Subject: Handheld cell counter

Hello,

We supply disposables to cell culture labs. Our customers want to count cells where they work, straight from a 1.5 mL tube. Please design a handheld automated cell counter, used in one hand like a pipette: press with the thumb, dip, release, then read the concentration and a size histogram within 30 seconds. We expect to sell 3,000 a year.

It must take our existing sensor, 86 mm long and 2.2 mm thick. The end that goes in is 12 mm wide for 20 mm, then has 16 mm shoulders. On its back is an air port, 7 mm from that end. On its front are a cross notch 0.6 mm deep, centred 4.7 mm from the end, and eight contact pads in two staggered rows at 14 and 16.8 mm. It draws 50 µL, and needs a steady 5 kPa below room pressure for the first seconds, then 10 kPa.

Without the sensor, please stay within 320 mm long, 62 mm wide and 250 g. The thumb should need no more than 8 N, and the sensor no more than 15 N in or out. Users are rough: allow 80 N on the thumb control and 40 N on the sensor. We want 60 counts on a charge, using the Mini-B lead and 5 V, 1 A adapter of our other instruments.

It works at 15 to 30 °C and is wiped with 70% ethanol. If someone draws too much, liquid must not get into the works, and the lab must be able to put it right without opening the case.

We are aiming at a factory cost of €160, tooling apart. A plastics moulder who buys in his circuit boards will build it. Core pins longer than fifteen times their thickness do not last in his tools, and two people do all the assembly by hand.

Regards,
Product manager, cell culture

---

**What the thumb does, and what it must not do**

The sensor asks for a steady 5 kPa of vacuum, then 10 kPa. The obvious pipette answer is a piston behind the thumb. On a 10 mm piston, 5 kPa is only 0.005 × 78.5 = 0.4 N, which is of the same order as the friction of the piston's own seal. The pressure would follow the grease and the user's thumb. So I keep the pipette's movement but let it move no air: the plunger works a switch, pressing arms the count, and releasing starts a small electric pump.

I buy a 3 V diaphragm pump rated at 0.3 L/min and 25 kPa, a vent valve and a pressure transducer. The €160 aim settles this, since a pump of our own would need its own development and test. The pump is pulsed against the transducer's reading, and the valve ends the draw.

The pump needs some volume to work on. The three hoses total 114 mm of 2 mm bore, or 0.36 mL. If 50 µL entered that alone, the pressure would change by 101 × 0.05 / 0.36 = 14 kPa, far more than the 5 kPa I am holding. A reservoir of about 3.2 mL brings the change down to about 1.4 kPa, which the pump can correct.

**Where the wide things go**

The hand wants a slim handle. Mine is 31 mm wide outside and 26.6 mm inside its 2.2 mm walls. A display able to show a histogram does not fit there: the stock 1.8 inch module is 40.4 mm wide. So there is a head, 55 mm wide, bent back 44°. With the handle upright over a tube, a straight body would show its screen at a steep angle to someone looking down; the bend turns the screen up toward them. It also leaves a corner below the screen for the thumb.

The lithium cell, 42 × 30 × 8 mm and 1 Ah, goes in the head too. A cell of the same volume with a 24 × 10 mm section would fit the handle, but it would be 42 mm long. Put in line, it takes the counter from 284 to 326 mm, over the limit.

One rigid board cannot follow the bend. The head board carries processor, charger and USB. The main board, 190 mm long, carries the air parts, switches and sensor contacts. Fifteen wires join them. A jog switch with a ribbed wheel sits at the back of the neck, where the index finger can scroll and select. The wheel's post meets the board after 0.7 mm, so a hard push does not land on the switch.

**The plunger**

A 5 mm stainless rod runs in a moulded collar and in a spring seat beyond it. The return spring has 0.6 mm wire, 11 active coils and a rate of about 0.46 N/mm. It is compressed 5.2 mm at rest and 15.2 mm at full stroke, so the thumb feels 2.4 N rising to about 7 N over 10 mm. A cam on the rod's flat presses the microswitch lever, and its fin runs in a slot of the collar, which keeps the cap from turning.

The 80 N push must not reach the switch or the coils. The rod's end lands on the floor of a well in the spring seat. That floor is 1.4 mm thick, and the shear round the rod's 4 mm end face is 80 / (π × 4 × 1.4) = 4.5 MPa. The seat is welded to the collar, which bears on the shell's rim, and a lug on the seat is screwed to the front shell.

**Gripping and sealing the sensor**

The sensor slides over a deck until it meets an end wall. Its flat end is 9.4 × 0.8 mm, so 40 N gives 5.3 MPa there. A rib ties that wall to the nose's screw boss.

A sprung acetal pad drops 0.5 mm into the notch. Its nub rests on the flank nearer the end, so it pushes the sensor both home and down. A lever clamp would seal as well but adds a second movement to every count. The air port faces the deck, so I seal it with a face O-ring of 1.5 mm cord in a groove 1.2 mm deep, a 20% squeeze. A roof 0.1 mm above the sensor stops a knock on the tip from lifting it off the ring.

Eight gold-plated phosphor bronze fingers bend 0.35 mm and press with about 0.3 N each. Bought spring probes would also do the job, but at 24,000 contacts a year the cost aim favours stamping. The fingers are moulded into a glass-filled PBT comb, which also guides the pad and forms part of the roof.

**When liquid goes too far**

A hydrophobic PTFE filter sits inside the face ring. Both are in a cover on the back of the nose. The user lifts a latch tab with a gloved fingertip and slides the cover off toward the nose, and ring and filter come with it. A tab flush with the shell would need a blade, which can slip and cut a hand that is wet with cell suspension. So the tab ends in a lip 7.6 mm wide that slopes out over the shell and leaves about 3 mm under its edge for the finger. The tab's hooks must rise 0.7 mm to clear their catches, which takes about 1 N at the lip by calculation. A knock might lift it too. The cover's spigot plugs into a second O-ring in a small union. Its air duct is 25 mm long and tapers from 2.3 to 1.86 mm, so the core pin is 13.4 times its thinnest diameter, inside the moulder's limit of fifteen.

**Making 3,000 a year**

This volume pays for moulds. The shells are PC-ABS, split along the seam. Both draw square to the handle, so the head's ribs and locating pins stand along that pull and not square to the head, and the shoulders of the rear shell have up to 15° of draft. Slides form the USB notch and the sensor port. The grip is TPE, 1 mm thick, shot over the front shell and keyed through three holes.

Collar, cap, wheel and spring seat are ABS. Reservoir, manifold, union and filter cover are polypropylene, which stands up to saline and ethanol. The rod is turned, and the springs are coiled.

**Assembly by two people**

The work divides into units that can be built apart. The main board gets its switches, contacts, manifold, pump and reservoir, then goes into the rear shell over the contact block and union. Cell, head board, display tray, display and gasket follow in the head. The plunger unit is built on the bench and screwed into the front shell. The shells snap together at the head on two hooks and take three identical 2.9 mm screws. The filter cover goes on last.

**Check against the brief**

- Sensor fit: the slot is 12.4 mm wide and 2.3 mm high for a 12 × 2.2 mm end, so it fits at nominal size. It isn't shown that 0.1 mm of height covers the tolerances. The buyer must be asked for the sensor's, to be added up with those of deck and roof before release.
- 5 and 10 kPa: the pump is rated at 25 kPa. Steadiness is to be tested.
- Result in 30 s, with a readable histogram: to be tested. The window is 33.5 × 34 mm.
- Length and width: met, at 284 and 55 mm against 320 and 62 mm.
- Mass: estimated at 190 g, to be weighed.
- Thumb force: about 7 N at the end of the stroke by calculation. The friction of an off-centre push comes on top and is to be tested.
- Sensor force: estimated at 11 N in and 13.5 N out, to be tested. This is my thinnest margin, because the notch that gives the click also resists the pull.
- 80 N and 40 N: the stresses worked above, 4.5 and 5.3 MPa, are low. The weld, the well's floor in bending and the end wall are to be tested.
- 60 counts: 3.7 Wh at 1.2 W is 3.1 hours, or three minutes a count. To be tested.
- Mini-B lead and adapter: the case's recess takes the plug. Charging is to be tested.
- 15 to 30 °C and ethanol wiping: to be tested. The port and wheel openings are not sealed, so the case may be wiped but not sprayed.
- Overdrawn liquid: the cover comes off with the case shut. The filter's hold and the tab's lift, in a wet glove and under knocks, are to be tested, and a wet filter needs an estimated one to two hours to dry.
- Core pins: met, at 13.4 diameters.
- Hand assembly: bench units and twelve screws suit it; the time is to be tested.
- €160: not costed. Stock air parts, a stock display and stamped contacts serve it.

One more trade-off: the head's hooks have 30° catches with no play. They hold the display gasket shut and can be levered open for repair, but they depend on accurate moulding, so the tolerances of hook and ledge have still to be worked out before the moulds are cut.

design.py (build123d, millimetres) builds the pieces and their assembly, and ends with product, the parts list, where each made piece names the folder of its shop programs. Its other words: bodies: what moves as one, the first standing still; joins: how the copies of a body hold; joints: a tree, each at 0 in the pose drawn; after: joints that move first; loose: taken away before the rest moves; stops: copies that meet at the end of a range; followers: pushed along until they touch; springs: their two ends; cables: drawn only; order: each copy with the way it comes from, and how far; show: about six seconds of the product at work; stands: false if it is held, hung or bolted down; comes_out: pulls right out; along: threaded on before the wire is fixed; beside: lies by the product; bends: pressed aside as the other moves; in_place: wound, tied or threaded where it sits; limbs: a latch, tab or flap that bends as part of its piece; yearly: how many are made in a year; spec: the ratings, loads, sizes and flows of such a product; turn: leaves its place by turning; harnesses: wires and cables with their ends, holds and runs, cut to length. Part 1 of 2:

FILE: design.py
import functools
import math
from bisect import bisect

from build123d import *

# The counter's own frame: x from head to nose, z toward the plunger side, z = 0 on the handle's seam.

# Housing. A station is the distance along the seam; on the handle it equals x.
TILT, BEND_R, BEND_END = 44, 40, 85
TOP, MOUTH, STEP, PORT_END, NOSE = -7, 89, 250, 284, 288.5
WALL, DRAFT, TOP_R, TOP_LEAN = 2.2, math.tan(math.radians(2)), 5, 0.1
FACE = 17  # display face over the seam
PLAN = [(TOP, 27.5), (52, 27.5), (63, 25.6), (72, 22.4), (83, 17.6), (MOUTH, 16), (96, 15.4), (212, 15.5), (234, 15.2), (243, 14), (STEP, 12.2),
        (258, 10.6), (265, 10.1), (278, 9.8), (283, 8.8), (286.5, 6.4), (NOSE, 3.4)]  # station, half width
NECK = [(TOP, 4.5, 5), (48, 4.5, 5), (60, 4.5, 3.4), (66, 4.5, 3), (82, 7.2, 2.8), (96, 7.2, 2.8)]  # station, wall behind the plunger, edge radius
FRONT = [(MOUTH - 1, 33.5, 14, 18), (116, 30.8, 14, 17), (142, 29.7, 14, 17), (190, 29.7, 14, 17), (206, 29, 14, 17), (222, 25.5, 14, 16), (235, 19.8, 13.5, 14),
         (246, 14.8, 11.5, 11), (258, 13, 9, 9), (272, 11.5, 8.5, 8.5), (281, 8.3, 8, 6.5), (286, 4.6, 6, 3.8), (NOSE, 1.6, 2.6, 1)]  # station, height, corner radii
BACK = [(TOP, 13, 5, 5), (46, 13, 4.4, 5), (58, 13.2, 7, 9), (70, 13.5, 11.5, 12), (84, 14, 13, 12), (92, 15.2, 11, 11), (100, 16.6, 10.5, 11), (106, 13.4, 11, 10), (113, 8.4, 11, 7.5),
        (121, 7.2, 11.5, 6.5), (130, 7.9, 11.5, 7), (139, 7.6, 11.5, 6.5), (149, 8.6, 11, 7), (159, 8.2, 11, 7), (169, 9.2, 11, 7.5), (178, 9, 11, 7.5), (191, 11.4, 11, 9),
        (218, 13.2, 10, 9), (238, 13.2, 9, 9), (246, 13, 8, 8), (STEP + 1, 10.8, 7, 7), (256, 10.6, 6.5, 6.5), (260, 8.4, 7, 6.5), (276, 8.2, 6, 5.5), (PORT_END, 7, 5, 5)]
BACK_DRAFT = [(TOP, 4), (10, 4), (48, 10), (60, 15), (70, 13), (92, 2), (PORT_END, 2)]  # station, degrees: the shoulders draw along the handle's pull
TONGUE = (19, 281, 1.2)  # from x, to x, height
WINDOW, WINDOW_AT, BEZEL = (33.5, 34), 23, 2
GRIP = [(93, 37), (94.5, 31), (98, 17.5), (103.5, 9), (113, 5.5), (122, 11), (128, 15.5), (135, 16.5), (148, 14), (161, 11), (174, 11.5), (182.5, 17), (186.5, 24), (188.5, 37)]
GRIP_PROUD = 0.2
GRIP_DEEP, GRIP_KEYS, KEY_D = 0.8, (104, 134, 178), 3
WELL_D, BOSS_D, CLEAR_D, PILOT_D = 6.4, 6, 3.2, 2.4  # for 2.9 screws
SMALL_BOSS_D, SMALL_CLEAR_D, SMALL_PILOT_D = 4.8, 2.4, 1.7  # for 2.2 screws
KNEE_X, KNEE_JOINT, KNEE_SEAT = 82, -3.5, -5.5
MID_X, MID_SEAT = 162, -0.4
NOSE_X = 258.5
NOSE_JOINT, NOSE_SEAT = 6, 7.6

# Head
POSTS = [(s, y) for s in (27, 47) for y in (-22.6, 22.6)]
PIN_D, PIN_L, PIN_NOTCH = 1.8, 6.5, (4.2, 6.4, 1)
HOOK_X, HOOK_Y, HOOK_T, HOOK_BARB, HOOK_ROOT, HOOK_Z = (16, 20), 23.4, 1.6, 0.85, -51.4, -40
HOOK_SLOPE = math.tan(math.radians(30))  # of the catch: with the screws out, the shells can be levered apart
HOOK_NOTCH = (6.2, 21)  # in the head's board: to this station, from this half width
BOARD_T, HEAD_BOARD_Z, HEAD_BOARD = 1.2, 2, (-1, 52, 24.7)  # from, to, half width
TOP_REST = (18, 18)  # x and y of the rests under that board's top end
DISPLAY, GASKET, GASKET_WINDOW = (40, 40.4, 4), (40, 40.4, 1, 1), (35, 35.4, 0.5)  # length, width, thickness, corner radius
DISPLAY_Z = FACE - WALL - 0.7 * GASKET[2] - DISPLAY[2]
TRAY_T, FENCE_T, FENCE_H, FENCE_PLAY = 1.6, 1.2, 3, 0.1
LEG_D, LEG_PEG_D, TRAY_LEGS = 2.8, 1.8, [(WINDOW_AT + x, y) for x in (-18, 18) for y in (-17.5, 17.5)]
CELL, CELL_AT, CELL_TAPE = (42, 30, 8), 21, (32, 22, 0.5, 2)
USB_AT, USB_NOTCH, USB_RECESS = 13, (8.6, 4.8, 24.8), (11.6, 8.8, 26.25)  # USB Mini-B, for the plug's shell and for its grip: length, height, floor

# Plunger
ROD_Z, ROD_D = 18, 5
ROD_TOP, ROD_END, ROD_FLAT, STROKE, KNURL_L, CAP_BOSS, CAP_BORE = 50, 114, 1.8, 10, 8, 8.5, ROD_D - 0.02
CAP = [(54.3, 0.32, 23.8, 5.3, 35), (52.6, 0.3, 23.4, 5.4, 34.8), (50.6, 0.25, 21.2, 5.7, 33.5), (48.5, 0.19, 17, 6.2, 30.8), (46.7, 0.14, 11, 7.8, 26), (45.9, 0.11, 4, 12, 18.5)]  # x at the back, slope, half width, back, front
CAP_ROOM = [(55.3, 0.32, 21.6, 7.1, 33.3), (53, 0.29, 20.2, 7.3, 32.6), (51, 0.22, 16.3, 7.8, 30.2), (49, 0.15, 9.5, 9.8, 24.5), (48.2, 0.12, 3.5, 13, 18)]
COLLAR = [(MOUTH, 15.3, 7.4, 33.2), (83.5, 15, 7.5, 32.6), (77.6, 10.6, 7.7, 29.2), (76.7, 9.7, 7.9, 28.4), (76.2, 8.8, 8.4, 27.6), (76, 7.8, 9.2, 26.6)]  # x, half width, back, front
COLLAR_WALL, GUIDE_D, GUIDE_END, BARREL_D, BARREL_BORE = 1.8, 5.3, 88, 12.8, 10.4
CLIP_T, CLIP_GROOVE = 0.7, 4  # DIN 6799
CAM_X, CAM_L, CAM_SEAT, CAM_FIN, CAM_FLAT, FIN_HALF = GUIDE_END + CLIP_T, 9.5, 3, 8.1, 4, 1.7
SEAT_X, SEAT_T, LUG, LUG_D, LUG_T, LUG_PAD, CENTRING_L = 112, 1.6, (118, -7.2), 5.6, 2, 1, 5
RETURN_SPRING = {"wire": 0.6, "outer": 6.7, "active_coils": 11, "free_length": 25.5, "fitted_length": SEAT_X - CAM_X - CAM_SEAT}

# Main board and air system
BOARD_Z = 1.4
BOARD_TOP = BOARD_Z + BOARD_T
BOARD = [(91.5, 4), (95, 12.6), (228, 12.4), (242, 11), (252, 8.4), (262, 7.2), (277, 7), (282, 5.7)]  # x, half width
BOARD_SCREWS = [(107, -7.6), (243, 6.8)]
BOARD_RIBS, BOARD_EDGE = [(98.7, 5.75), (210, 10.8)], 10.8  # x, half the gap; the first pair cradles the jog switch
HOSE_SLOT = (224.5, 15, 5)  # middle, length, width
SWITCH_X, SWITCH_PINS, LEVER_HINGE = 106.4, (-5.08, 0, 5.08), (5.4, 6.8)
WHEEL_X, WHEEL_Z, WHEEL_R, WHEEL_T, WHEEL_ROCK, WHEEL_PUSH = 94, -7, 11.3, 4.5, 15, 0.7
WHEEL_WINDOW, WHEEL_POST = 9.7, BOARD_Z - WHEEL_Z - WHEEL_PUSH  # half width, radius
JOG, JOG_PINS = (3.5, 11, 11.5), [(3.5, y) for y in (-3.6, -1.2, 1.2, 3.6)] + [(5.5, y) for y in (-4.8, 4.8)]  # four contacts and two fixing legs
PUMP_X, PUMP_HALF, PUMP_END, PUMP_MOTOR = 172, 5, 20, (-6.5, 9)
PUMP_SCREWS = [(PUMP_X, -8), (PUMP_X, 0)]
TANK_X, TANK_L, TANK_D, TANK_BORE, TANK_BARB_Y, TANK_SCREWS = 128, 24, 17, 14, 5.2, [(136, 0), (147, 0)]
MANIFOLD_X, LOW_Z, HIGH_Z = 203, 11.5, 18
MANIFOLD_SCREWS = [(MANIFOLD_X, -7.5), (MANIFOLD_X, 7.5)]
BARB_L, BARB_D, BARB_CREST, AIR_D = 5, 2.2, 2.5, 1  # for hose of 2 bore
TRANSDUCER, VALVE_NOSE, VALVE_SEAT, VALVE_L = (7, 7, 3.4), 3, 7, 14
DOCK_X, DOCK = 235, (9, 13)
LINK = ["VBAT", "GND", "ENABLE", "PULSE", "PRESSURE", "START", "STOP", "PUMP", "VALVE", "PLUNGER", "WHEEL", "SENSOR", "TX", "RX", "COIL_GND"]
SERVICE = ["GND", "PORT_TX", "GND", "PORT_RX", "GND"]
DISPLAY_PINS = ["GND", "+3V3", "LCD_CS", "LCD_SCK", "LCD_DC", "LCD_DATA", "LCD_RESET", "GND", "+3V3", "LED_K"]

SENSOR = [(0, 4.7), (3.5, 6), (20, 6), (20, 8), (30, 8), (30, 6.6), (40, 6.6), (47, 4.1), (65, 4.1), (69, 3.1), (75, 3), (86, 1.2)]  # from its top end, half width
SENSOR_T, SENSOR_STOP, SLOT_W = 2.2, 263, 12.4
SENSOR_ROWS, SENSOR_PITCH = (14, 16.8), 3  # its two rows of four pads, from its top end
PAD_X, SEAL_X = SENSOR_STOP + 4.5, SENSOR_STOP + 7  # its notch and its vacuum port
DECK_TOP, DECK_T, LEDGE_END, LEDGE_Y = -2.5, 1, 269, 4.1
ROOF_Z = DECK_TOP + SENSOR_T + 0.1
PAD_D, PAD_FLANGE_D, PAD_FOOT, PAD_SEAT, SPRING_SEAT = 5.2, 6.4, -1.05, 0.6, 8.6
NUB_R, NUB_H, NUB_RUN, CLICK = 0.5, 0.8, 2, 0.5  # the pad's nub: radius of its tip, height, run of its flank for each mm of rise, drop into the notch
PORT_SPRING = {"wire": 0.5, "outer": 3.4, "active_coils": 8, "free_length": 10.4, "fitted_length": SPRING_SEAT - PAD_SEAT}
CONTACT_T, CONTACT_W, TAIL_W, TAIL_HOLE, CONTACT_R = 0.2, 0.8, 0.5, 0.8, 0.7
CONTACT_LEGS, CONTACT_BENDS = (2, 0.65, 6.5, 1.3), (78, 46)  # tail, shoulder, blade, tip
CONTACT_REACH = CONTACT_LEGS[2] * math.sin(math.radians(CONTACT_BENDS[0]))
TAILS = [(SENSOR_STOP + SENSOR_ROWS[row] - CONTACT_REACH, (k - 3.5) * SENSOR_PITCH / 2) for k, row in enumerate((0, 1, 0, 1, 1, 0, 1, 0))]
COMB_HALF, LANE = 7, (0.6, 8, 1.4)  # a blade's room in the comb: from, to, width
COMB = [(SENSOR_STOP + 0.5, LEDGE_Y - 0.15), (LEDGE_END + 0.3, LEDGE_Y - 0.15), (LEDGE_END + 0.3, COMB_HALF), (279, COMB_HALF), (282, 6.3), (283.8, 5), (284.6, 3.2)]  # x, half width
DUCT_Z, SPIGOT_D, UNION_X, UNION_L, CORD = -6.2, 3.5, 248, 5.8, 1.5
GLAND = (1.6 * CORD, 2)  # an O-ring's gland: how much wider than its spigot, how deep
FACE_RING, FILTER, FILTER_Z, RISER_D = (SPIGOT_D, CORD), (2.2, 2), DECK_TOP - 0.15, 1.4
FACE_GROOVE = (3.65, 7.3, 0.8 * CORD)  # inside, outside, depth: the ring is stretched 4% and squeezed 20%
COVER_Z, LAND_W, CORED_TO = DECK_TOP - DECK_T - 0.25, 9, 272
COVER_X, COVER_W, RAIL_W, RAIL_T, TAB_W, TAB_Z, TAB_ROOT, CATCH_X = 258, 11, 13, 1.2, 7.6, -10, 262.5, 253
RAIL_END, COVER_OUT, TAB_LIFT = 281, 25, 6
TAB_LIP = (8, 1.6)  # length between the centres of its rounds, thickness
COVER_BACK = [(COVER_X, -11.1), (268, -10.8), (277, -9.2), (283, -7), (287, -4.9)]
AIR_SCREWS = TANK_SCREWS + PUMP_SCREWS + MANIFOLD_SCREWS
BOARD_HOLES = [(x, y, SMALL_CLEAR_D) for x, y in BOARD_SCREWS + AIR_SCREWS] + [(MID_X, 0, CLEAR_D), (NOSE_X, 0, BOSS_D + 0.5), (PAD_X, 0, PAD_D + 0.3)]

ADAPTER, ADAPTER_SOCKET_Z = (36, 27, 30), 10.5
BLADE, BLADE_PITCH = (16.5, 1.5, 6.35), 12.7  # NEMA 1-15
A_GRIP, MINI_GRIP, RELIEF_L = 25, 17, 9
LEAD_D, LEAD_TO_TIE, LEAD_COILED, TIE_BORE, TIE_AT = 3.4, 60, 715, 10.6, (207, 77.5, 11)
LOOP_NECK, LOOP_SPREAD = 8, 96
LOOPS = [((276, 85, 15), 20), ((136, 84, 19), 180), ((276, 71, 22), 50), ((138, 81, 13), 190), ((270, 64, 2), 0), ((130, 90, 3), 0)]  # the point that a loop is drawn toward, its roll


def through(table, s):
    """The row at s, on curves through the table's rows that never overshoot them."""
    k = min(max(bisect([row[0] for row in table], s) - 1, 0), len(table) - 2)
    step = table[k + 1][0] - table[k][0]
    t, row = (s - table[k][0]) / step, []
    for i in range(1, len(table[0])):
        rates = [(b[i] - a[i]) / (b[0] - a[0]) for a, b in zip(table, table[1:])]
        slopes = [rates[0], *(2 * p * q / (p + q) if p * q > 0 else 0 for p, q in zip(rates, rates[1:])), rates[-1]]
        row.append((1 + 2 * t) * (1 - t) ** 2 * table[k][i] + t * t * (3 - 2 * t) * table[k + 1][i] + step * t * (1 - t) * ((1 - t) * slopes[k] - t * slopes[k + 1]))
    return row


def inside(table, s, inset):
    """The table's first size at s, less a wall measured square to the surface."""
    return through(table, s)[0] - inset * math.hypot(1, (through(table, s + 1)[0] - through(table, s - 1)[0]) / 2)


def turn_at(s):
    return min(max(BEND_END - s, 0) / BEND_R, math.radians(TILT))


def station(s):
    turn = turn_at(s)
    return Pos(BEND_END, 0, -BEND_R) * Rot(0, -math.degrees(turn), 0) * Pos(s - BEND_END + turn * BEND_R, 0, BEND_R)


HEAD, ALONG, FROM_BEHIND = station(0), Rot(0, 90, 0), Rot(180, 0, 0)


def smooth(points):
    return Edge.make_bspline(points, [0] * 3 + list(range(len(points) - 2)) + [len(points) - 3] * 3, 3)


def arch(w, foot, h, ry, rz, side=1, lean=0, draft=DRAFT):
    """A section: drafted sides from foot, two corners and a flat top."""
    ry, rz = min(max(ry, 0.6), w - draft * h - 0.6), min(max(rz, 0.6), h - max(foot, 0) - 0.5)
    half = [(w, foot), (w, (foot + h - rz) / 2)] + [(w - ry + ry * math.cos(k * math.pi / 10), h - rz + rz * math.sin(k * math.pi / 10)) for k in range(6)]
    half = [(y - draft * n, n) for y, n in half]
    half.append((half[-1][0] / 2, h))
    points = [Vector(lean * n, y, side * n) for y, n in half + [(0, h)] + [(-y, n) for y, n in reversed(half)]]
    return Wire([smooth(points), Edge.make_line(points[-1], points[0])])


def stations(start, end, step):
    count = round((end - start) / step)
    return [start + (end - start) * k / count for k in range(count + 1)]


def from_top(inset, end, step):
    """Stations from the head's rounded top, each with what that round takes off and with its lean."""
    r = TOP_R - inset
    rows = [(TOP + TOP_R - r * math.cos(a), r - r * math.sin(a)) for a in map(math.radians, (10, 30, 50, 70, 90))]
    rows += [(s, 0) for s in [TOP + TOP_R + 1.5] + stations(TOP + TOP_R + 3.5, end, step)]
    return [(s, off, TOP_LEAN * max(1 - (s - TOP) / 30, 0)) for s, off in rows]


@functools.cache
def neck(inset=0):
    """Front of the head: the display face, its lip, and the flat wall behind the plunger."""
    wires = []
    for s, off, lean in from_top(inset, MOUTH + 5 + inset / 2, 2):
        turn = turn_at(s)
        wall, r = through(NECK, s)
        face = (BEND_R + FACE - inset) / math.cos(math.radians(TILT) - turn) - BEND_R
        flat = (BEND_R + wall - inset + max(BEND_END - s - turn * BEND_R, 0)) / math.cos(turn) - BEND_R
        h = -0.8 * math.log(math.exp(-face / 0.8) + math.exp(-flat / 0.8))  # the lip's round
        w = inside(PLAN, s, inset) - 0.03 * max(s - MOUTH, 0) ** 2  # runs out inside the handle
        wires.append(station(s) * arch(w - off, -1 - inset, h - off, r - inset - off, r - inset - off, 1, lean))
    return Solid.make_loft(wires)


@functools.cache
def handle(inset=0):
    """Front of the handle and nose, from the collar's mouth."""
    end = NOSE - 1.6 * max(inset, 0)
    wires = []
    for s in stations(MOUTH - max(inset, 0) / 5, 272, 4) + [275, 277.5] + stations(279.5, end, 1.3):
        _, ry, rz = through(FRONT, s)
        wires.append(Pos(s) * arch(inside(PLAN, max(s, 96), inset), -1.5 - inset, inside(FRONT, s, inset), ry - inset, rz - inset, 1, -0.05 * max(s - 278, 0) / 12))
    return Solid.make_loft(wires)


@functools.cache
def back(inset=0, end=PORT_END):
    """The rear body, with the wheel's brow and the finger scallops."""
    wires = []
    for s, off, lean in from_top(inset, end, 3):
        _, ry, rz = through(BACK, s)
        lean -= 0.04 * max(1 - (end - s) / 9, 0)
        draft = math.tan(math.radians(through(BACK_DRAFT, s)[0]))
        wires.append(station(s) * arch(inside(PLAN, s, inset) - off, -1 - inset, inside(BACK, s, inset) - off, ry - inset - off, rz - inset - off, -1, lean, draft))
    return Solid.make_loft(wires)


def band(inset, high, more=0):
    """The plan along the seam, set in by inset: it gives the tongue and its rebate."""
    wires = []
    for s in stations(-1, TONGUE[1] + more, 4):
        w = inside(PLAN, s, inset)
        wires.append(station(s) * Wire.make_polygon([(0, w, -0.4), (0, w, high), (0, -w, high), (0, -w, -0.4)]))
    return Solid.make_loft(wires) - rib(0, TONGUE[0] - more / 2, -40, 40, 0, -60, 0)


def behind_seam():
    """All that lies on the rear shell's side of the seam."""
    bend = BEND_END - BEND_R * math.radians(TILT)
    a, b, c, d = ((station(s).position.X, station(s).position.Z) for s in (TOP - 90, bend, (bend + BEND_END) / 2, BEND_END))
    with BuildPart() as space:
        with BuildSketch(Plane.XZ):
            with BuildLine():
                ThreePointArc(b, c, d)
                Polyline(d, (NOSE + 60, 0), (NOSE + 60, -200), (a[0], -200), a, b)
            make_face()
        extrude(amount=90, both=True)
    return space.part


def peg(x, y, d, tip, root, draft=0.7):
    """A drafted round along z: d across at its tip, wider at its root."""
    way = Plane((x, y, tip), z_dir=(0, 0, root - tip))
    if not draft:
        return Solid.make_cylinder(d / 2, abs(root - tip), way)
    return Solid.make_cone(d / 2, d / 2 + abs(root - tip) * math.tan(math.radians(draft)), abs(root - tip), way)


def rib(x0, x1, y0, y1, tip, root, draft=0.7):
    """A drafted block along z, to these sizes at its tip."""
    (y0, y1), more = sorted((y0, y1)), abs(root - tip) * math.tan(math.radians(draft))
    return Solid.make_loft([Wire.make_polygon([(x0 - m, y0 - m, z), (x1 + m, y0 - m, z), (x1 + m, y1 + m, z), (x0 - m, y1 + m, z)]) for z, m in ((tip, 0), (root, more))], True)


def turned(*profile):
    """A round about x from (x, diameter) corners."""
    return Solid.revolve(Face(Wire.make_polygon([(x, d / 2) for x, d in profile])), 360, Axis.X)


def barb(root, way):
    x = [root + way * v for v in (-1, 0.5 * BARB_L, BARB_L)]
    return turned((x[0], 0), (x[0], BARB_D), (x[1], BARB_D), (x[1], BARB_CREST), (x[2], BARB_D - 0.2), (x[2], 0))


def bore(x0, d0, x1, d1):
    return turned((x0, 0), (x0, d0), (x1, d1), (x1, 0))


def under(height):
    """All of the head that lies under this height over its seam."""
    return HEAD * rib(-40, 80, -40, 40, height, -40, 0)


def posts():
    """Where the four locating pins cross the head's board, and on which side. They stand square to the handle, so that they draw from the mould."""
    return [(*(HEAD * Pos(s, y, HEAD_BOARD_Z + BOARD_T / 2)).position, math.copysign(1, y)) for s, y in POSTS]


def usb_notch(reach=30):
    shell, grip = (rib(USB_AT - long / 2, USB_AT + long / 2, -reach, -floor, -high / 2, high / 2, 0) for long, high, floor in (USB_NOTCH, USB_RECESS))
    return HEAD * (shell + grip)


def hook(side):
    """An arm of the rear shell. Its barb catches a ledge in the front shell and keeps the head shut on the display's gasket"""
    back_y, taper, crest = HOOK_Y - HOOK_T, 0.2, HOOK_Z + HOOK_BARB * HOOK_SLOPE
    outline = [(back_y - taper, HOOK_ROOT - 8), (HOOK_Y + taper, HOOK_ROOT - 8), (HOOK_Y, HOOK_Z), (HOOK_Y + HOOK_BARB, crest), (HOOK_Y + HOOK_BARB, crest + 0.4), (HOOK_Y - 0.3, crest + 2.4), (back_y, crest + 2.4)]
    arm = Solid.extrude(Face(Wire.make_polygon([(HOOK_X[0] - 1, side * y, z) for y, z in outline])), (HOOK_X[1] - HOOK_X[0] + 2, 0, 0))
    return arm & rib(*HOOK_X, -30, 30, HOOK_Z + 3, HOOK_ROOT - 9, 0.6)


def hook_ledge(side):
    """It lies against the barb's slope without play"""
    corners = [(0.2, -1.6, -1), (0.2, 0.2 * HOOK_SLOPE - 0.03, 0.6), (4, 4 * HOOK_SLOPE - 0.03, 0.6), (4, -1.6, -1)]
    return Solid.make_loft([Wire.make_polygon([(x, side * (HOOK_Y + y - draft), HOOK_Z + z + up * draft) for y, z, up in corners]) for x, draft in ((HOOK_X[1], 0), (2, 0.18))], True)


def grip_outline():
    with BuildPart() as prism:
        with BuildSketch(Plane.XZ):
            with BuildLine():
                Spline(*GRIP)
                Line(GRIP[-1], GRIP[0])
            make_face()
        extrude(amount=20, both=True)
    return prism.part


@functools.cache
def make_front_shell(recess=True):
    """Without the recess it is the form that the grip's tool shuts on."""
    ceiling, keeper = FACE - WALL, MANIFOLD_X + VALVE_SEAT + VALVE_L + 0.3
    with BuildPart() as room:
        add([neck(WALL), handle(WALL)])
        add(band(WALL / 2, TONGUE[2] + 0.2, 1))
        add([rib(x - 2, x + 2, y - 2 * side, y + 6 * side, z - 3, z + 25, 0.6) - under(HEAD_BOARD_Z + BOARD_T) for x, y, z, side in posts()], mode=Mode.SUBTRACT)
        add(rib(277.5, 278.7, -11, 11, BOARD_TOP, 12), mode=Mode.SUBTRACT)  # a hold-down across the board's tongue
        add([rib(x - 0.7, x + 0.7, side * BOARD_EDGE, side * 16, BOARD_TOP + 0.1, 32, 0.55) for x, _ in BOARD_RIBS for side in (-1, 1)], mode=Mode.SUBTRACT)  # and over its edges
        add(rib(keeper, keeper + 2.4, -0.7, 0.7, HIGH_Z + 0.9, 26) - Pos(keeper, 0, HIGH_Z + 2.2) * Rot(0, 45, 0) * rib(-1, 3, -1, 1, 0, -2, 0), mode=Mode.SUBTRACT)  # pushes the valve home and keeps it there
        add([hook_ledge(side) for side in (-1, 1)], mode=Mode.SUBTRACT)
        add([peg(MID_X, 0, BOSS_D, BOARD_TOP, 32), peg(*LUG, LUG_D, ROD_Z + LUG_T / 2, 32), peg(NOSE_X, 0, WELL_D + 2.8, NOSE_JOINT, 15, 2),
             peg(PAD_X, 0, 4.4, SPRING_SEAT, 13), peg(PAD_X, 0, 1, SPRING_SEAT - 2, SPRING_SEAT + 0.1, 16)], mode=Mode.SUBTRACT)
    with BuildPart() as shell:
        add([neck(), handle()])
        add(behind_seam(), mode=Mode.SUBTRACT)
        add(room, mode=Mode.SUBTRACT)
        add(peg(KNEE_X, 0, BOSS_D, KNEE_JOINT, 6))
        with BuildSketch(Plane(HEAD).offset(ceiling + 0.5)):  # the window and its bevel
            with Locations((WINDOW_AT, 0)):
                RectangleRounded(*WINDOW, 0.3)
        with BuildSketch(Plane(HEAD).offset(FACE + 0.3)):
            with Locations((WINDOW_AT, 0)):
                RectangleRounded(WINDOW[0] + 2 * BEZEL, WINDOW[1] + 2 * BEZEL, BEZEL)
        loft(mode=Mode.SUBTRACT)
        with BuildSketch(Plane(HEAD).offset(ceiling + 0.5)):
            with Locations((WINDOW_AT, 0)):
                RectangleRounded(*WINDOW, 0.3)
        extrude(amount=-1, mode=Mode.SUBTRACT)
        add([peg(x, y, PIN_D + 0.2, z + PIN_L + 0.3, z - 2) for x, y, z, _ in posts()], mode=Mode.SUBTRACT)
        add([usb_notch(), peg(KNEE_X, 0, PILOT_D - 0.1, 5, KNEE_JOINT - 1, 0.55), peg(MID_X, 0, PILOT_D - 0.4, 25, 0, 0.55), peg(*LUG, SMALL_PILOT_D, 26.2, ROD_Z, 0.55),
             peg(NOSE_X, 0, WELL_D, NOSE_SEAT, 15, 2), peg(NOSE_X, 0, CLEAR_D, NOSE_SEAT + 1, NOSE_JOINT - 1)], mode=Mode.SUBTRACT)
        if recess:
            add(grip_outline() - handle(GRIP_DEEP), mode=Mode.SUBTRACT)
            add([peg(x, 0, KEY_D, 34, 24, 2) for x in GRIP_KEYS], mode=Mode.SUBTRACT)
    return shell.part


@functools.cache
def make_grip():
    with BuildPart() as keys:
        add([peg(x, 0, KEY_D, 34, 24, 2) for x in GRIP_KEYS])
        add(handle(WALL), mode=Mode.SUBTRACT)
    with BuildPart() as shell:
        add(handle(GRIP_DEEP))
        add(keys, mode=Mode.SUBTRACT)
        add(rib(MOUTH, NOSE, -20, 20, 0, 1), mode=Mode.SUBTRACT)
    with BuildPart() as grip:
        add(handle(-GRIP_PROUD))
        add(grip_outline(), mode=Mode.INTERSECT)
        add(shell, mode=Mode.SUBTRACT)
    return grip.part


def cover_bay():
    """The channel in the back of the nose that the filter cover slides along."""
    roof = DECK_TOP - DECK_T
    with BuildPart() as bay:
        add(rib(STEP, COVER_X, -TAB_W / 2 - 0.2, TAB_W / 2 + 0.2, roof, -15))
        add([rib(CATCH_X, CATCH_X + 1.6, side * (SPIGOT_D / 2 + 0.4), side * 5, TAB_Z + 0.1, 0) for side in (-1, 1)], mode=Mode.SUBTRACT)  # catches for the tab
        add(rib(COVER_X - 0.1, NOSE, -COVER_W / 2 - 0.15, COVER_W / 2 + 0.15, roof, -15))
        add(rib(COVER_X + 3, NOSE, -RAIL_W / 2 - 0.15, RAIL_W / 2 + 0.15, roof, COVER_Z - RAIL_T, 0))
        add(rib(SEAL_X - LAND_W / 2 - 0.2, NOSE, -LAND_W / 2 - 0.15, LAND_W / 2 + 0.15, DECK_TOP + 0.5, roof, 0))  # the cover's land reaches through the deck
    return bay.part


@functools.cache
def make_rear_shell():
    """Its screw wells, its windows for wheel and contacts, and the sensor's deck"""
    floor = WALL - BACK[0][1]
    with BuildPart() as room:
        add(back(WALL, SENSOR_STOP - 1.5))
        add(rib(UNION_X - 4.2, UNION_X + 1, -4.1, 4.1, DUCT_Z - 4, -4))
        add([rib(x - 1.2, x + 1.2, y - 3 * side, y + 8 * side, z + 2, z - 25, 0.6) & under(HEAD_BOARD_Z) for x, y, z, side in posts()], mode=Mode.SUBTRACT)  # rests for the head's board
        add([rib(TOP_REST[0] - 0.7, TOP_REST[0] + 0.7, side * (TOP_REST[1] - 1.8), side * (TOP_REST[1] + 1.8), -44, -60, 0.6) & under(HEAD_BOARD_Z) for side in (-1, 1)], mode=Mode.SUBTRACT)
        add([rib(30, 52, side * (CELL[1] / 2 + 0.9), side * (CELL[1] / 2 + 2), -20, -60, 0.5) & under(floor + 5) for side in (-1, 1)], mode=Mode.SUBTRACT)  # fences for the cell
        add([peg(KNEE_X, 0, WELL_D + 2.8, KNEE_JOINT, -20), peg(MID_X, 0, WELL_D + 2.8, 0, -15), *(peg(x, y, SMALL_BOSS_D, 0, -15) for x, y in BOARD_SCREWS)], mode=Mode.SUBTRACT)
        add([rib(UNION_X + 0.05, SENSOR_STOP, -5.6, 5.6, DECK_TOP, -15, 0.5), rib(COVER_X - 1.5, SENSOR_STOP, -12, 12, DECK_TOP, -15)], mode=Mode.SUBTRACT)  # walls of the cover's bay
        add([rib(UNION_X - 5.5, UNION_X - 4.3, side * 2.8, side * 15, -1, -15, 0.5) for side in (-1, 1)], mode=Mode.SUBTRACT)  # slot for the union
        add([rib(x - 0.7, x + 0.7, side * gap, side * 16, TONGUE[2], -18, 0.55) for x, gap in BOARD_RIBS for side in (-1, 1)], mode=Mode.SUBTRACT)
        add([rib(*HOOK_X, side * (HOOK_Y - 0.5), side * 28, HOOK_ROOT, HOOK_ROOT - 9, 0.6) for side in (-1, 1)], mode=Mode.SUBTRACT)  # roots of the hooks
    with BuildPart() as shell:
        add(back())
        add(behind_seam(), mode=Mode.INTERSECT)
        add(band(WALL / 2 + 0.1, TONGUE[2]))
        add(room, mode=Mode.SUBTRACT)
        add([rib(x - 1.2, x + 1.2, y - 3 * side, y + 2.2 * side, z + 2, z - 6, 0.6) & under(HEAD_BOARD_Z) for x, y, z, side in posts()])
        add([peg(x, y, PIN_D, z + PIN_L, z - 3) for x, y, z, _ in posts()])
        add([hook(side) - (behind_seam() - back(WALL / 2)) for side in (-1, 1)])
        add([peg(MID_X, 0, WELL_D + 1.6, BOARD_Z, -0.5), *(peg(x, y, SMALL_BOSS_D - 0.4, BOARD_Z, -0.5) for x, y in BOARD_SCREWS), peg(NOSE_X, 0, BOSS_D, NOSE_JOINT, DECK_TOP - 0.5)])
        add(rib(NOSE_X, SENSOR_STOP - 0.5, -2.2, 2.2, TONGUE[2] - 0.2, DECK_TOP - 0.5))  # ties the nose's boss to the port's end wall
        add([cover_bay(), rib(SENSOR_STOP, NOSE, -SLOT_W / 2, SLOT_W / 2, DECK_TOP, ROOF_Z, 0), rib(SENSOR_STOP + SENSOR[2][0] - 0.3, NOSE, -12, 12, DECK_TOP, 3, 0), usb_notch()], mode=Mode.SUBTRACT)
        add([rib(SENSOR_STOP, NOSE, -LEDGE_Y, LEDGE_Y, ROOF_Z, 3, 0), rib(LEDGE_END, NOSE, -COMB_HALF - 0.15, COMB_HALF + 0.15, ROOF_Z, 3, 0)], mode=Mode.SUBTRACT)  # the comb's seat; two ledges stay over the sensor's end
        add(Pos(0, 0, DUCT_Z) * bore(UNION_X - 0.5, SPIGOT_D + 0.2, STEP + 0.5, SPIGOT_D + 0.4), mode=Mode.SUBTRACT)
        add([peg(KNEE_X, 0, WELL_D, KNEE_SEAT, -20), peg(KNEE_X, 0, CLEAR_D, KNEE_JOINT + 1, KNEE_SEAT - 1), peg(MID_X, 0, WELL_D, MID_SEAT, -15), peg(MID_X, 0, CLEAR_D, 2, MID_SEAT - 1),
             peg(NOSE_X, 0, PILOT_D - 0.1, DECK_TOP, NOSE_JOINT + 1, 0.55), *(peg(x, y, SMALL_PILOT_D, -7, 2, 0.55) for x, y in BOARD_SCREWS)], mode=Mode.SUBTRACT)
        add([rib(WHEEL_X - WHEEL_T / 2 - 0.4, WHEEL_X + WHEEL_T / 2 + 0.4, -WHEEL_WINDOW, WHEEL_WINDOW, -19, -8, 1), rib(DOCK_X - DOCK[0] / 2, DOCK_X + DOCK[0] / 2, -DOCK[1] / 2, DOCK[1] / 2, -14, -6, 1)], mode=Mode.SUBTRACT)
    return shell.part


def cap_body(rows):
    """Rounded triangles with a nearly straight back, on planes that slope toward the front."""
    half = [(0.3, 0), (0.7, 0.015), (1.04, 0.035), (1.04, 0.17), (0.66, 0.58), (0.28, 1.01)]
    outline = [(0, 0)] + half + [(-y, z) for y, z in reversed(half)] + [(0, 0)]
    return Solid.make_loft([Wire([smooth([(x - ROD_TOP + slope * (z0 - CAP[0][3] + z * (z1 - z0)), y * w, z0 + z * (z1 - z0) - ROD_Z) for y, z in outline])]) for x, slope, w, z0, z1 in rows])


def make_plunger_cap():
    with BuildPart() as cap:
        add(cap_body(CAP))
        add(cap_body(CAP_ROOM) - [bore(-4, 9.6, CAP_BOSS, 9.2), ALONG * rib(-0.5, 0.5, -25, 25, CAP_BOSS - 2, -5, 0.5), ALONG * rib(-18, 0, -0.5, 0.5, CAP_BOSS - 2, -5, 0.5)], mode=Mode.SUBTRACT)  # boss and three ribs
        add(turned((0, 0), (0, CAP_BORE), (KNURL_L - 2.5, CAP_BORE), (KNURL_L, CAP_BORE + 0.05), (CAP_BOSS + 0.5, ROD_D + 0.8), (CAP_BOSS + 0.5, 0)), mode=Mode.SUBTRACT)
    return cap.part


def collar_body(inset):
    rows = [(COLLAR[0][0] + inset, *COLLAR[0][1:]), *COLLAR[1:]] if not inset else [(MOUTH + 0.5, *COLLAR[0][1:]), (COLLAR[1][0] + 0.5, *COLLAR[1][1:]), (COLLAR[-1][0] + inset, *COLLAR[2][1:])]
    return Solid.make_loft([Pos(x - MOUTH, 0, -ROD_Z) * arch(w - inset, z0 + inset, z1 - inset, 0.88 * w - inset, 1.05 * w - inset) for x, w, z0, z1 in rows], True)


def make_collar():
    top, guide, end = COLLAR[-1][0] - MOUTH, GUIDE_END - MOUTH, SEAT_X - MOUTH
    with BuildPart() as room:
        add(collar_body(COLLAR_WALL))
        add([ALONG * rib(1.4, 2.6, -16, 16, 2.5, top, 0.5), ALONG * rib(-16, 0, -0.6, 0.6, 2.5, top, 0.5)], mode=Mode.SUBTRACT)  # webs
    with BuildPart() as collar:
        add(collar_body(0))
        add(room, mode=Mode.SUBTRACT)
        add([ALONG * rib(1.4, 2.6, -12.4, 12.4, CENTRING_L, 0, 0.5), ALONG * rib(-13, 0, -0.6, 0.6, CENTRING_L, 0, 0.5) - Pos(0, 0, 13) * Rot(0, 6.5, 0) * rib(0, 9, -2, 2, 0, 2, 0)])  # lugs that centre it in the mouth
        add(bore(top + 1, BARREL_D + 0.7, end, BARREL_D))
        add(turned((top, 0), (top, GUIDE_D), (guide, GUIDE_D + 0.22), (guide, 7.3), (top + 4, 7.5), (top + 4, BARREL_BORE - 0.6), (end, BARREL_BORE), (end, 0)), mode=Mode.SUBTRACT)
        add(ALONG * rib(4, 8, -FIN_HALF - 0.2, FIN_HALF + 0.2, guide + 0.1, end + 1, 0.5), mode=Mode.SUBTRACT)  # slot for the cam's fin
    return collar.part


def make_plunger_rod():
    groove, end = GUIDE_END - ROD_TOP, ROD_END - ROD_TOP
    with BuildPart() as rod:
        add(turned((0, 0), (0, ROD_D - 1), (0.5, ROD_D), (groove, ROD_D), (groove, CLIP_GROOVE), (groove + CLIP_T + 0.05, CLIP_GROOVE), (groove + CLIP_T + 0.05, ROD_D), (end - 0.5, ROD_D), (end, ROD_D - 1), (end, 0)))
        add(rib(groove + CLIP_T / 2, end, -ROD_D, ROD_D, ROD_FLAT, ROD_D, 0), mode=Mode.SUBTRACT)
    return rod.part


def make_switch_cam():
    """It sits on the rod's flat, and the spring holds it against the clip. Its fin runs in the collar's slot and keeps the cap from turning."""
    with BuildPart() as cam:
        with BuildSketch(Plane.XZ):
            Polygon((0, -4), (0, -CAM_FIN), (CAM_FLAT, 0.05 - CAM_FIN), (CAM_L, -4.5), (CAM_L, -4), align=None)
        extrude(amount=2, both=True)
        add(ALONG * rib(0, 9, -FIN_HALF, FIN_HALF, CAM_L, 0, 0.6), mode=Mode.INTERSECT)
        add(turned((0, ROD_D + 0.05), (0, 9.2), (CAM_L, 9), (CAM_L, 7.2), (CAM_SEAT, 7), (CAM_SEAT, ROD_D + 0.05)))
        add(rib(0, CAM_SEAT, -2, 2, ROD_FLAT, 2.8, 0))
    return cam.part


def make_spring_seat():
    """Shuts the collar's barrel. Its well guides the rod and ends the stroke; its lug holds the plunger unit in the shell."""
    floor, ridge = ROD_END + STROKE - SEAT_X, (BARREL_BORE + BARREL_D) / 2
    with BuildPart() as seat:
        with BuildSketch(Plane.XY.offset(-LUG_T / 2)):
            with Locations((LUG[0] - SEAT_X, LUG[1])):
                Circle(LUG_D / 2)
            Polygon((0.3, -3), (0.3, LUG[1] - 2.9), (LUG[0] - SEAT_X - 1.5, LUG[1] - 2.3), (LUG[0] - SEAT_X - 1.5, LUG[1] + 1.6), (LUG[0] - SEAT_X + 1.5, LUG[1] + 2), (LUG[0] - SEAT_X + 1.5, -3), align=None)
        extrude(amount=LUG_T)
        add(peg(LUG[0] - SEAT_X, LUG[1], SMALL_BOSS_D, -LUG_T / 2 - LUG_PAD, 0))
        add(peg(LUG[0] - SEAT_X, LUG[1], SMALL_CLEAR_D, -LUG_T - LUG_PAD, LUG_T, 0), mode=Mode.SUBTRACT)
        add(turned((0, GUIDE_D + 0.1), (0, 7.4), (-2, 7.5), (-2, BARREL_BORE - 0.2), (0, BARREL_BORE - 0.1), (0, BARREL_D), (SEAT_T, BARREL_D), (SEAT_T, 8.2),
                   (floor + 1.4, 7.8), (floor + 1.4, 0), (floor, 0), (floor, GUIDE_D - 0.1)))
        add(turned((0, ridge - 0.6), (-0.3, ridge), (0, ridge + 0.6)))  # energy director, as moulded: it melts into the barrel's end
        add(ALONG * rib(4.5, 6.3, -FIN_HALF - 0.35, FIN_HALF + 0.35, -2, 0.5, 0))  # key in the barrel's slot
    return seat.part


def make_reservoir_lid():
    ridge = (TANK_BORE + TANK_D) / 2
    with BuildPart() as lid:
        add(turned((-1.5, 0), (-1.5, TANK_D), (0, TANK_D), (0, TANK_BORE - 0.1), (2.5, TANK_BORE - 0.2), (2.5, TANK_BORE - 2.6), (0, TANK_BORE - 2.7), (0, 0)))
        add(turned((0, ridge - 0.46), (0.4, ridge), (0, ridge + 0.46)))  # energy director of 60 degrees, as moulded: it melts into the reservoir's rim
    return lid.part


def make_reservoir():
    foot = BOARD_TOP - ROD_Z
    with BuildPart() as tank:
        add(turned((0, 0), (0, TANK_D), (TANK_L - 1.2, TANK_D - 0.5), (TANK_L - 0.3, TANK_D - 2.5), (TANK_L + 0.2, 0)))
        add([Pos(0, TANK_BARB_Y) * barb(TANK_L, 1), *(peg(x - TANK_X, y, SMALL_BOSS_D, foot, -6) for x, y in TANK_SCREWS)])
        add(turned((0, 0), (0, TANK_BORE), (TANK_L - 2.1, TANK_BORE - 0.6), (TANK_L - 1.5, TANK_BORE - 1.8), (TANK_L - 1.5, 0)), mode=Mode.SUBTRACT)
        add([Pos(0, TANK_BARB_Y) * bore(TANK_L - 2, AIR_D - 0.05, TANK_L + BARB_L, AIR_D + 0.1), *(peg(x - TANK_X, y, SMALL_PILOT_D, foot + 6.8, foot - 1, 0.55) for x, y in TANK_SCREWS)], mode=Mode.SUBTRACT)
    return tank.part


def make_manifold():
    """Origin on the board. A bridge over the transducer; the upright bore joins the pump and port gallery to the reservoir and valve gallery."""
    seat, low, high = TRANSDUCER[2] + 0.2, LOW_Z - BOARD_TOP, HIGH_Z - BOARD_TOP
    with BuildPart() as manifold:
        add([Rot(-90 * side, 0, 0) * rib(-2.3, 2.3, 0, -side * 7, 10, 0, 0.6) for side in (-1, 1)])
        add(rib(-3, 3, -3.9, 3.9, seat, -1, 1), mode=Mode.SUBTRACT)
        add([peg(0, 0, 7.4, seat, 7, 0), peg(0, 0, 5, high, 6, 0), Pos(0, 0, high) * turned((-2.6, 0), (-2.6, 4), (1, 7.2), (VALVE_SEAT, 7.2), (VALVE_SEAT, 0))])
        add([Pos(0, 0, low) * (bore(-3, 3.8, 3, 3.8) + barb(-3, -1) + barb(3, 1)), Pos(0, 0, high) * barb(-2.6, -1)])
        add([peg(0, 0, 4.6, seat + 1.2, seat - 1, 0), peg(0, 0, 3.3, 6.6, seat, 0.6), peg(0, 0, 2, high, seat, 0.6),
             *(peg(0, y, SMALL_PILOT_D, 6, -1, 0.2) for _, y in MANIFOLD_SCREWS)], mode=Mode.SUBTRACT)
        add([Pos(0, 0, low) * bore(0, AIR_D, way * (3 + BARB_L), AIR_D + 0.1) for way in (-1, 1)], mode=Mode.SUBTRACT)
        add([Pos(0, 0, high) * turned((-2.6 - BARB_L, 0), (-2.6 - BARB_L, AIR_D + 0.1), (1.6, AIR_D), (1.6, VALVE_NOSE + 0.2), (VALVE_SEAT - GLAND[1], VALVE_NOSE + 0.3),
                                      (VALVE_SEAT - GLAND[1], VALVE_NOSE + GLAND[0]), (VALVE_SEAT, VALVE_NOSE + GLAND[0]), (VALVE_SEAT, 0))], mode=Mode.SUBTRACT)
    return manifold.part


def make_port_union():
    """Origin on the duct's axis, at the wall that it bears on. The flange reaches the board, which keeps it in its slot."""
    gland = SPIGOT_D + GLAND[0]
    with BuildPart() as union:
        add([bore(-UNION_L, 4.8, -3.9, 4.9), barb(-UNION_L, -1)])
        add(ALONG * rib(DUCT_Z - BOARD_Z + 0.1, 3.9, -3.9, 3.9, -4, -0.1, 0.6))
        add(ALONG * rib(DUCT_Z - BOARD_Z + 1.4, -4, -2.6, 2.6, -2.7, 0, 1), mode=Mode.SUBTRACT)
        add(turned((0, 0), (0, gland), (-GLAND[1], gland), (-GLAND[1], SPIGOT_D + 0.3), (-3.3, SPIGOT_D + 0.2), (-4.2, AIR_D + 0.2), (-UNION_L - BARB_L, AIR_D), (-UNION_L - BARB_L, 0)), mode=Mode.SUBTRACT)
    return union.part

def make_filter_cover():
    """It slides on rails and plugs its spigot into the union. Its land, level with the deck, carries the face ring in a groove round the filter."""
    tip, lip, last = UNION_X - 3, PORT_END + 0.2, COVER_BACK[-1][0]
    with BuildPart() as cover:
        with BuildSketch(Plane.XZ):
            with BuildLine():
                Spline(*COVER_BACK)
                Polyline(COVER_BACK[-1], (last, COVER_Z), (COVER_X, COVER_Z), COVER_BACK[0])
            make_face()
        extrude(amount=COVER_W, both=True)
        with BuildSketch(Plane.XY.offset(COVER_Z)):
            with Locations((COVER_X, 0)):
                plan = Rectangle(last - COVER_X, COVER_W, align=(Align.MIN, Align.CENTER))
            fillet(plan.vertices().group_by(Axis.X)[-1], 3)
        extrude(amount=-9, taper=1, mode=Mode.INTERSECT)
        add(rib(COVER_X + 3.3, RAIL_END, -RAIL_W / 2, RAIL_W / 2, COVER_Z, COVER_Z - RAIL_T, 0))
        add(rib(STEP + 0.8, COVER_X + 1, -TAB_W / 2, TAB_W / 2, TAB_Z, TAB_Z - 1, 0))  # the latch tab
        with BuildSketch(Plane.XZ):  # its lip slopes out over the shell, for a gloved fingertip
            with Locations((STEP - 0.1, TAB_Z - 3.8)):
                SlotCenterToCenter(*TAB_LIP, rotation=45)
        extrude(amount=TAB_W / 2, both=True)
        add([rib(COVER_X - 0.1, TAB_ROOT, -TAB_W / 2 - 0.4, TAB_W / 2 + 0.4, TAB_Z, 0), *(rib(COVER_X - 0.1, TAB_ROOT, side * (TAB_W / 2 - 0.4), side * (TAB_W / 2 + 0.4), TAB_Z, -12) for side in (-1, 1))], mode=Mode.SUBTRACT)  # the tab runs on between two slits
        add([rib(SEAL_X - LAND_W / 2, lip, -LAND_W / 2, LAND_W / 2, DECK_TOP, COVER_Z, 0),
             Pos(lip, 0, COVER_Z - RAIL_T) * slab(2 * (last - lip), RAIL_W, 3, 2.5) & rib(lip, NOSE, -RAIL_W, RAIL_W, DECK_TOP, -9, 0)])
        with BuildSketch(Plane.XZ):  # the lip's ramp leads the sensor onto the deck
            Polygon((lip, DECK_TOP), (last, COVER_Z), (last, DECK_TOP), align=None)
        extrude(amount=RAIL_W, both=True, mode=Mode.SUBTRACT)
        with BuildSketch(Plane.XZ.offset(-TAB_W / 2), Plane.XZ.offset(SPIGOT_D / 2 + 0.4)):
            Polygon((STEP + 0.8, TAB_Z), (CATCH_X - 0.2, TAB_Z), (CATCH_X - 0.2, TAB_Z + 0.8), (CATCH_X - 0.6, TAB_Z + 0.8), align=None)
        extrude(amount=TAB_W / 2 - SPIGOT_D / 2 - 0.4)
        add(Pos(0, 0, DUCT_Z) * turned((tip, 0), (tip, SPIGOT_D - 0.4), (tip + 0.6, SPIGOT_D - 0.05), (TAB_ROOT + 1, SPIGOT_D + 0.3), (TAB_ROOT + 1, 0)))
        add(peg(SEAL_X, 0, FACE_GROOVE[1], DECK_TOP - FACE_GROOVE[2], 0, 0) - peg(SEAL_X, 0, FACE_GROOVE[0], FILTER_Z, DUCT_Z, 0), mode=Mode.SUBTRACT)
        add([Pos(0, 0, DUCT_Z) * bore(tip, 2.3, SEAL_X, 1.86), peg(SEAL_X, 0, FILTER[0] - 0.2, FILTER_Z - FILTER[1], 0, 0), peg(SEAL_X, 0, RISER_D, DUCT_Z, FILTER_Z)], mode=Mode.SUBTRACT)
        add([ALONG * rib(4.9, 7.6, side * 2.1, side * 4, CORED_TO, TAB_ROOT - 0.1) for side in (-1, 1)], mode=Mode.SUBTRACT)  # cored beside the duct
        add(rib(TAB_ROOT + 2, 283, -2.5, 2.5, DECK_TOP - 1.8, -12, 3) - rib(TAB_ROOT, CORED_TO + 1, -4, 4, DUCT_Z - 2.2, 0, 3), mode=Mode.SUBTRACT)  # the stepped scoop in its back
    return cover.part


def make_pressure_pad():
    """Origin at the tip of its nub, which climbs the sensor's ramp and drops into its notch over the last millimetre."""
    flange, seat, cup = BOARD_TOP - PAD_FOOT, PAD_SEAT - PAD_FOOT, PORT_SPRING["outer"] / 2 + 0.12
    with BuildPart() as pad:
        with BuildSketch(Plane.XZ):
            Polygon((0, 0), (NUB_R, 0), (NUB_R + NUB_RUN * NUB_H, NUB_H), (PAD_D / 2, NUB_H), (PAD_D / 2, flange), (PAD_FLANGE_D / 2, flange), (PAD_FLANGE_D / 2, flange + 1),
                    (cup + 0.04, flange + 1), (cup, seat), (0, seat), align=None)
        revolve()
    return pad.part


def contact_line():
    """The contact's middle line in x and z, from its tail's end; the origin is on the board's underside."""
    tail, shoulder, blade, tip = CONTACT_LEGS
    points = [Vector(0, tail), Vector(0, -shoulder)]
    for long, angle in ((blade, CONTACT_BENDS[0]), (tip, sum(CONTACT_BENDS))):
        points.append(points[-1] + Vector(0, -long).rotate(Axis.Z, angle))
    return points


def make_sensor_contact():
    with BuildPart() as contact:
        with BuildSketch(Plane.XZ):
            with BuildLine():
                FilletPolyline(*contact_line(), radius=CONTACT_R)
            trace(line_width=CONTACT_T)
        extrude(amount=CONTACT_W / 2, both=True)
        add([rib(-1, 1, side * TAIL_W / 2, side * CONTACT_W, 0, 3, 0) for side in (-1, 1)], mode=Mode.SUBTRACT)
    return contact.part


def comb_contacts():
    contact = make_sensor_contact()
    return [Pos(x - PAD_X, y) * contact for x, y in TAILS]


def make_contact_comb():
    """Origin on the board's underside, at the pad. Moulded round the contacts' roots, it roofs the port and guides the pad; the blades spring in its window."""
    thick, mouth, window = BOARD_Z - ROOF_Z, COMB[-1][0] - PAD_X, TAILS[-1][1] - LANE[2] / 2
    with BuildPart() as comb:
        with BuildSketch(Pos(-PAD_X, 0, -thick)):
            Polygon(*[(x, -y) for x, y in COMB], *reversed(COMB), align=None)
        extrude(amount=thick)
        with BuildSketch(Plane.XZ):  # lead-in
            Polygon((mouth - 2, -thick), (mouth, -thick), (mouth, 0.7 - thick), align=None)
        extrude(amount=COMB_HALF, both=True, mode=Mode.SUBTRACT)
        Hole(PAD_D / 2 + 0.1)
        add([Pos(x - PAD_X, y) * rib(*LANE[:2], -LANE[2] / 2, LANE[2] / 2, -thick, 0, 0) for x, y in TAILS], mode=Mode.SUBTRACT)
        add(Pos(max(TAILS)[0] - PAD_X) * rib(*LANE[:2], -window, window, -thick, 0, 0), mode=Mode.SUBTRACT)
        add(comb_contacts(), mode=Mode.SUBTRACT)
    return comb.part


def make_control_wheel():
    """About x. A ribbed sector on a hub with a flat. The post over the hub meets the board before the switch bottoms."""
    with BuildPart() as wheel:
        with BuildSketch(Plane.YZ.offset(WHEEL_T / 2)):
            Circle(WHEEL_R)
            with PolarLocations(WHEEL_R + 0.2, 9, 238, 72):
                Circle(0.5, mode=Mode.SUBTRACT)
            Polygon((0, 2), (-9.5, -12), (9.5, -12), align=None, mode=Mode.INTERSECT)
            Circle(3.4)
        extrude(amount=-WHEEL_T, taper=0.6)
        add(ALONG * rib(-9, -2, -1.1, 1.1, -WHEEL_T / 2, WHEEL_T / 2, 0.6) & bore(-WHEEL_T / 2, 2 * WHEEL_POST - 0.1, WHEEL_T / 2, 2 * WHEEL_POST))
        with BuildSketch(Plane.YZ.offset(WHEEL_T / 2)):
            Circle(9.5)
            Polygon((0, -0.8), (-7.6, -12), (7.6, -12), align=None, mode=Mode.INTERSECT)
            Circle(3.6, mode=Mode.SUBTRACT)
        extrude(amount=1.5 - WHEEL_T, taper=0.6, mode=Mode.SUBTRACT)
        add(jog_stem(-0.025), mode=Mode.SUBTRACT)
    return wheel.part


def jog_stem(more):
    return bore(-WHEEL_T / 2, 3.5 + 2 * more, WHEEL_T / 2 + 0.5, 3.5 + 2 * more) - rib(-5, 5, -3, 3, 1.1 + more, 3, 0)


def make_jog_case():
    travel = WHEEL_PUSH + 0.2
    with BuildPart() as case:
        add(rib(WHEEL_T / 2 + 0.5, WHEEL_T / 2 + 0.5 + JOG[0], -JOG[1] / 2, JOG[1] / 2, BOARD_Z - WHEEL_Z, BOARD_Z - WHEEL_Z - JOG[2], 0))
        with BuildSketch(Plane.YZ.offset(WHEEL_T / 2)):
            with Locations((0, travel / 2)):
                SlotCenterToCenter(travel, 4.04, rotation=90)
        extrude(amount=JOG[0], mode=Mode.SUBTRACT)
        add([peg(x, y, 0.6, BOARD_TOP + 0.8 - WHEEL_Z, BOARD_Z - WHEEL_Z, 0) for x, y in JOG_PINS])
    return case.part


def make_jog_rotor():
    with BuildPart() as rotor:
        add([jog_stem(0), bore(WHEEL_T / 2, 4, WHEEL_T / 2 + JOG[0] - 0.05, 4)])
    return rotor.part


def make_switch_case():
    with BuildPart() as case:
        Box(12.8, 5.8, 6.5, align=(Align.CENTER, Align.CENTER, Align.MIN))
        with Locations(*[(x, 0, 0) for x in SWITCH_PINS]):
            Box(0.5, 0.9, 3.5, align=(Align.CENTER, Align.CENTER, Align.MAX))
        with Locations((LEVER_HINGE[0], 0, LEVER_HINGE[1])):
            Cylinder(0.65, 3.4, rotation=(90, 0, 0), mode=Mode.SUBTRACT)
    return case.part


def make_switch_lever():
    with BuildPart() as lever:
        with Locations(Location((LEVER_HINGE[0], 0, LEVER_HINGE[1]), (0, 12.5, 0))):
            Cylinder(0.6, 3.2, rotation=(90, 0, 0))
            Box(10.8, 3.2, 0.3, align=(Align.MAX, Align.CENTER, Align.CENTER))
    return lever.part


def make_pump():
    """Origin on the board. The head carries the inlet over the exhaust; the motor lies beside them."""
    with BuildPart() as pump:
        add(rib(-PUMP_HALF, PUMP_HALF, -12, 4, 0, 12.4, 0))
        fillet(pump.edges().filter_by(Axis.X), 1.5)
        add(Pos(0, PUMP_MOTOR[0], PUMP_MOTOR[1] - BOARD_TOP) * bore(PUMP_HALF, 10, PUMP_END, 10))
        for z in (LOW_Z - BOARD_TOP, 3.5):
            add(Pos(0, 0, z) * barb(PUMP_HALF, 1))
            add(Pos(0, 0, z) * bore(2.5, AIR_D, PUMP_HALF + BARB_L, AIR_D), mode=Mode.SUBTRACT)
        add([rib(2, 3.5, -2, 2, 2.5, 10, 0), *(peg(0, y, SMALL_PILOT_D, 0, 6.5, 0) for _, y in PUMP_SCREWS)], mode=Mode.SUBTRACT)
    return pump.part


def make_vent_valve():
    with BuildPart() as valve:
        add(turned((-5, AIR_D), (-5, VALVE_NOSE), (0, VALVE_NOSE), (0, 7.4), (VALVE_L - 1, 7.4), (VALVE_L, 6), (VALVE_L, 0), (0, 0), (0, AIR_D)))
        add(peg(2, 0, AIR_D, 1, 4), mode=Mode.SUBTRACT)
    return valve.part
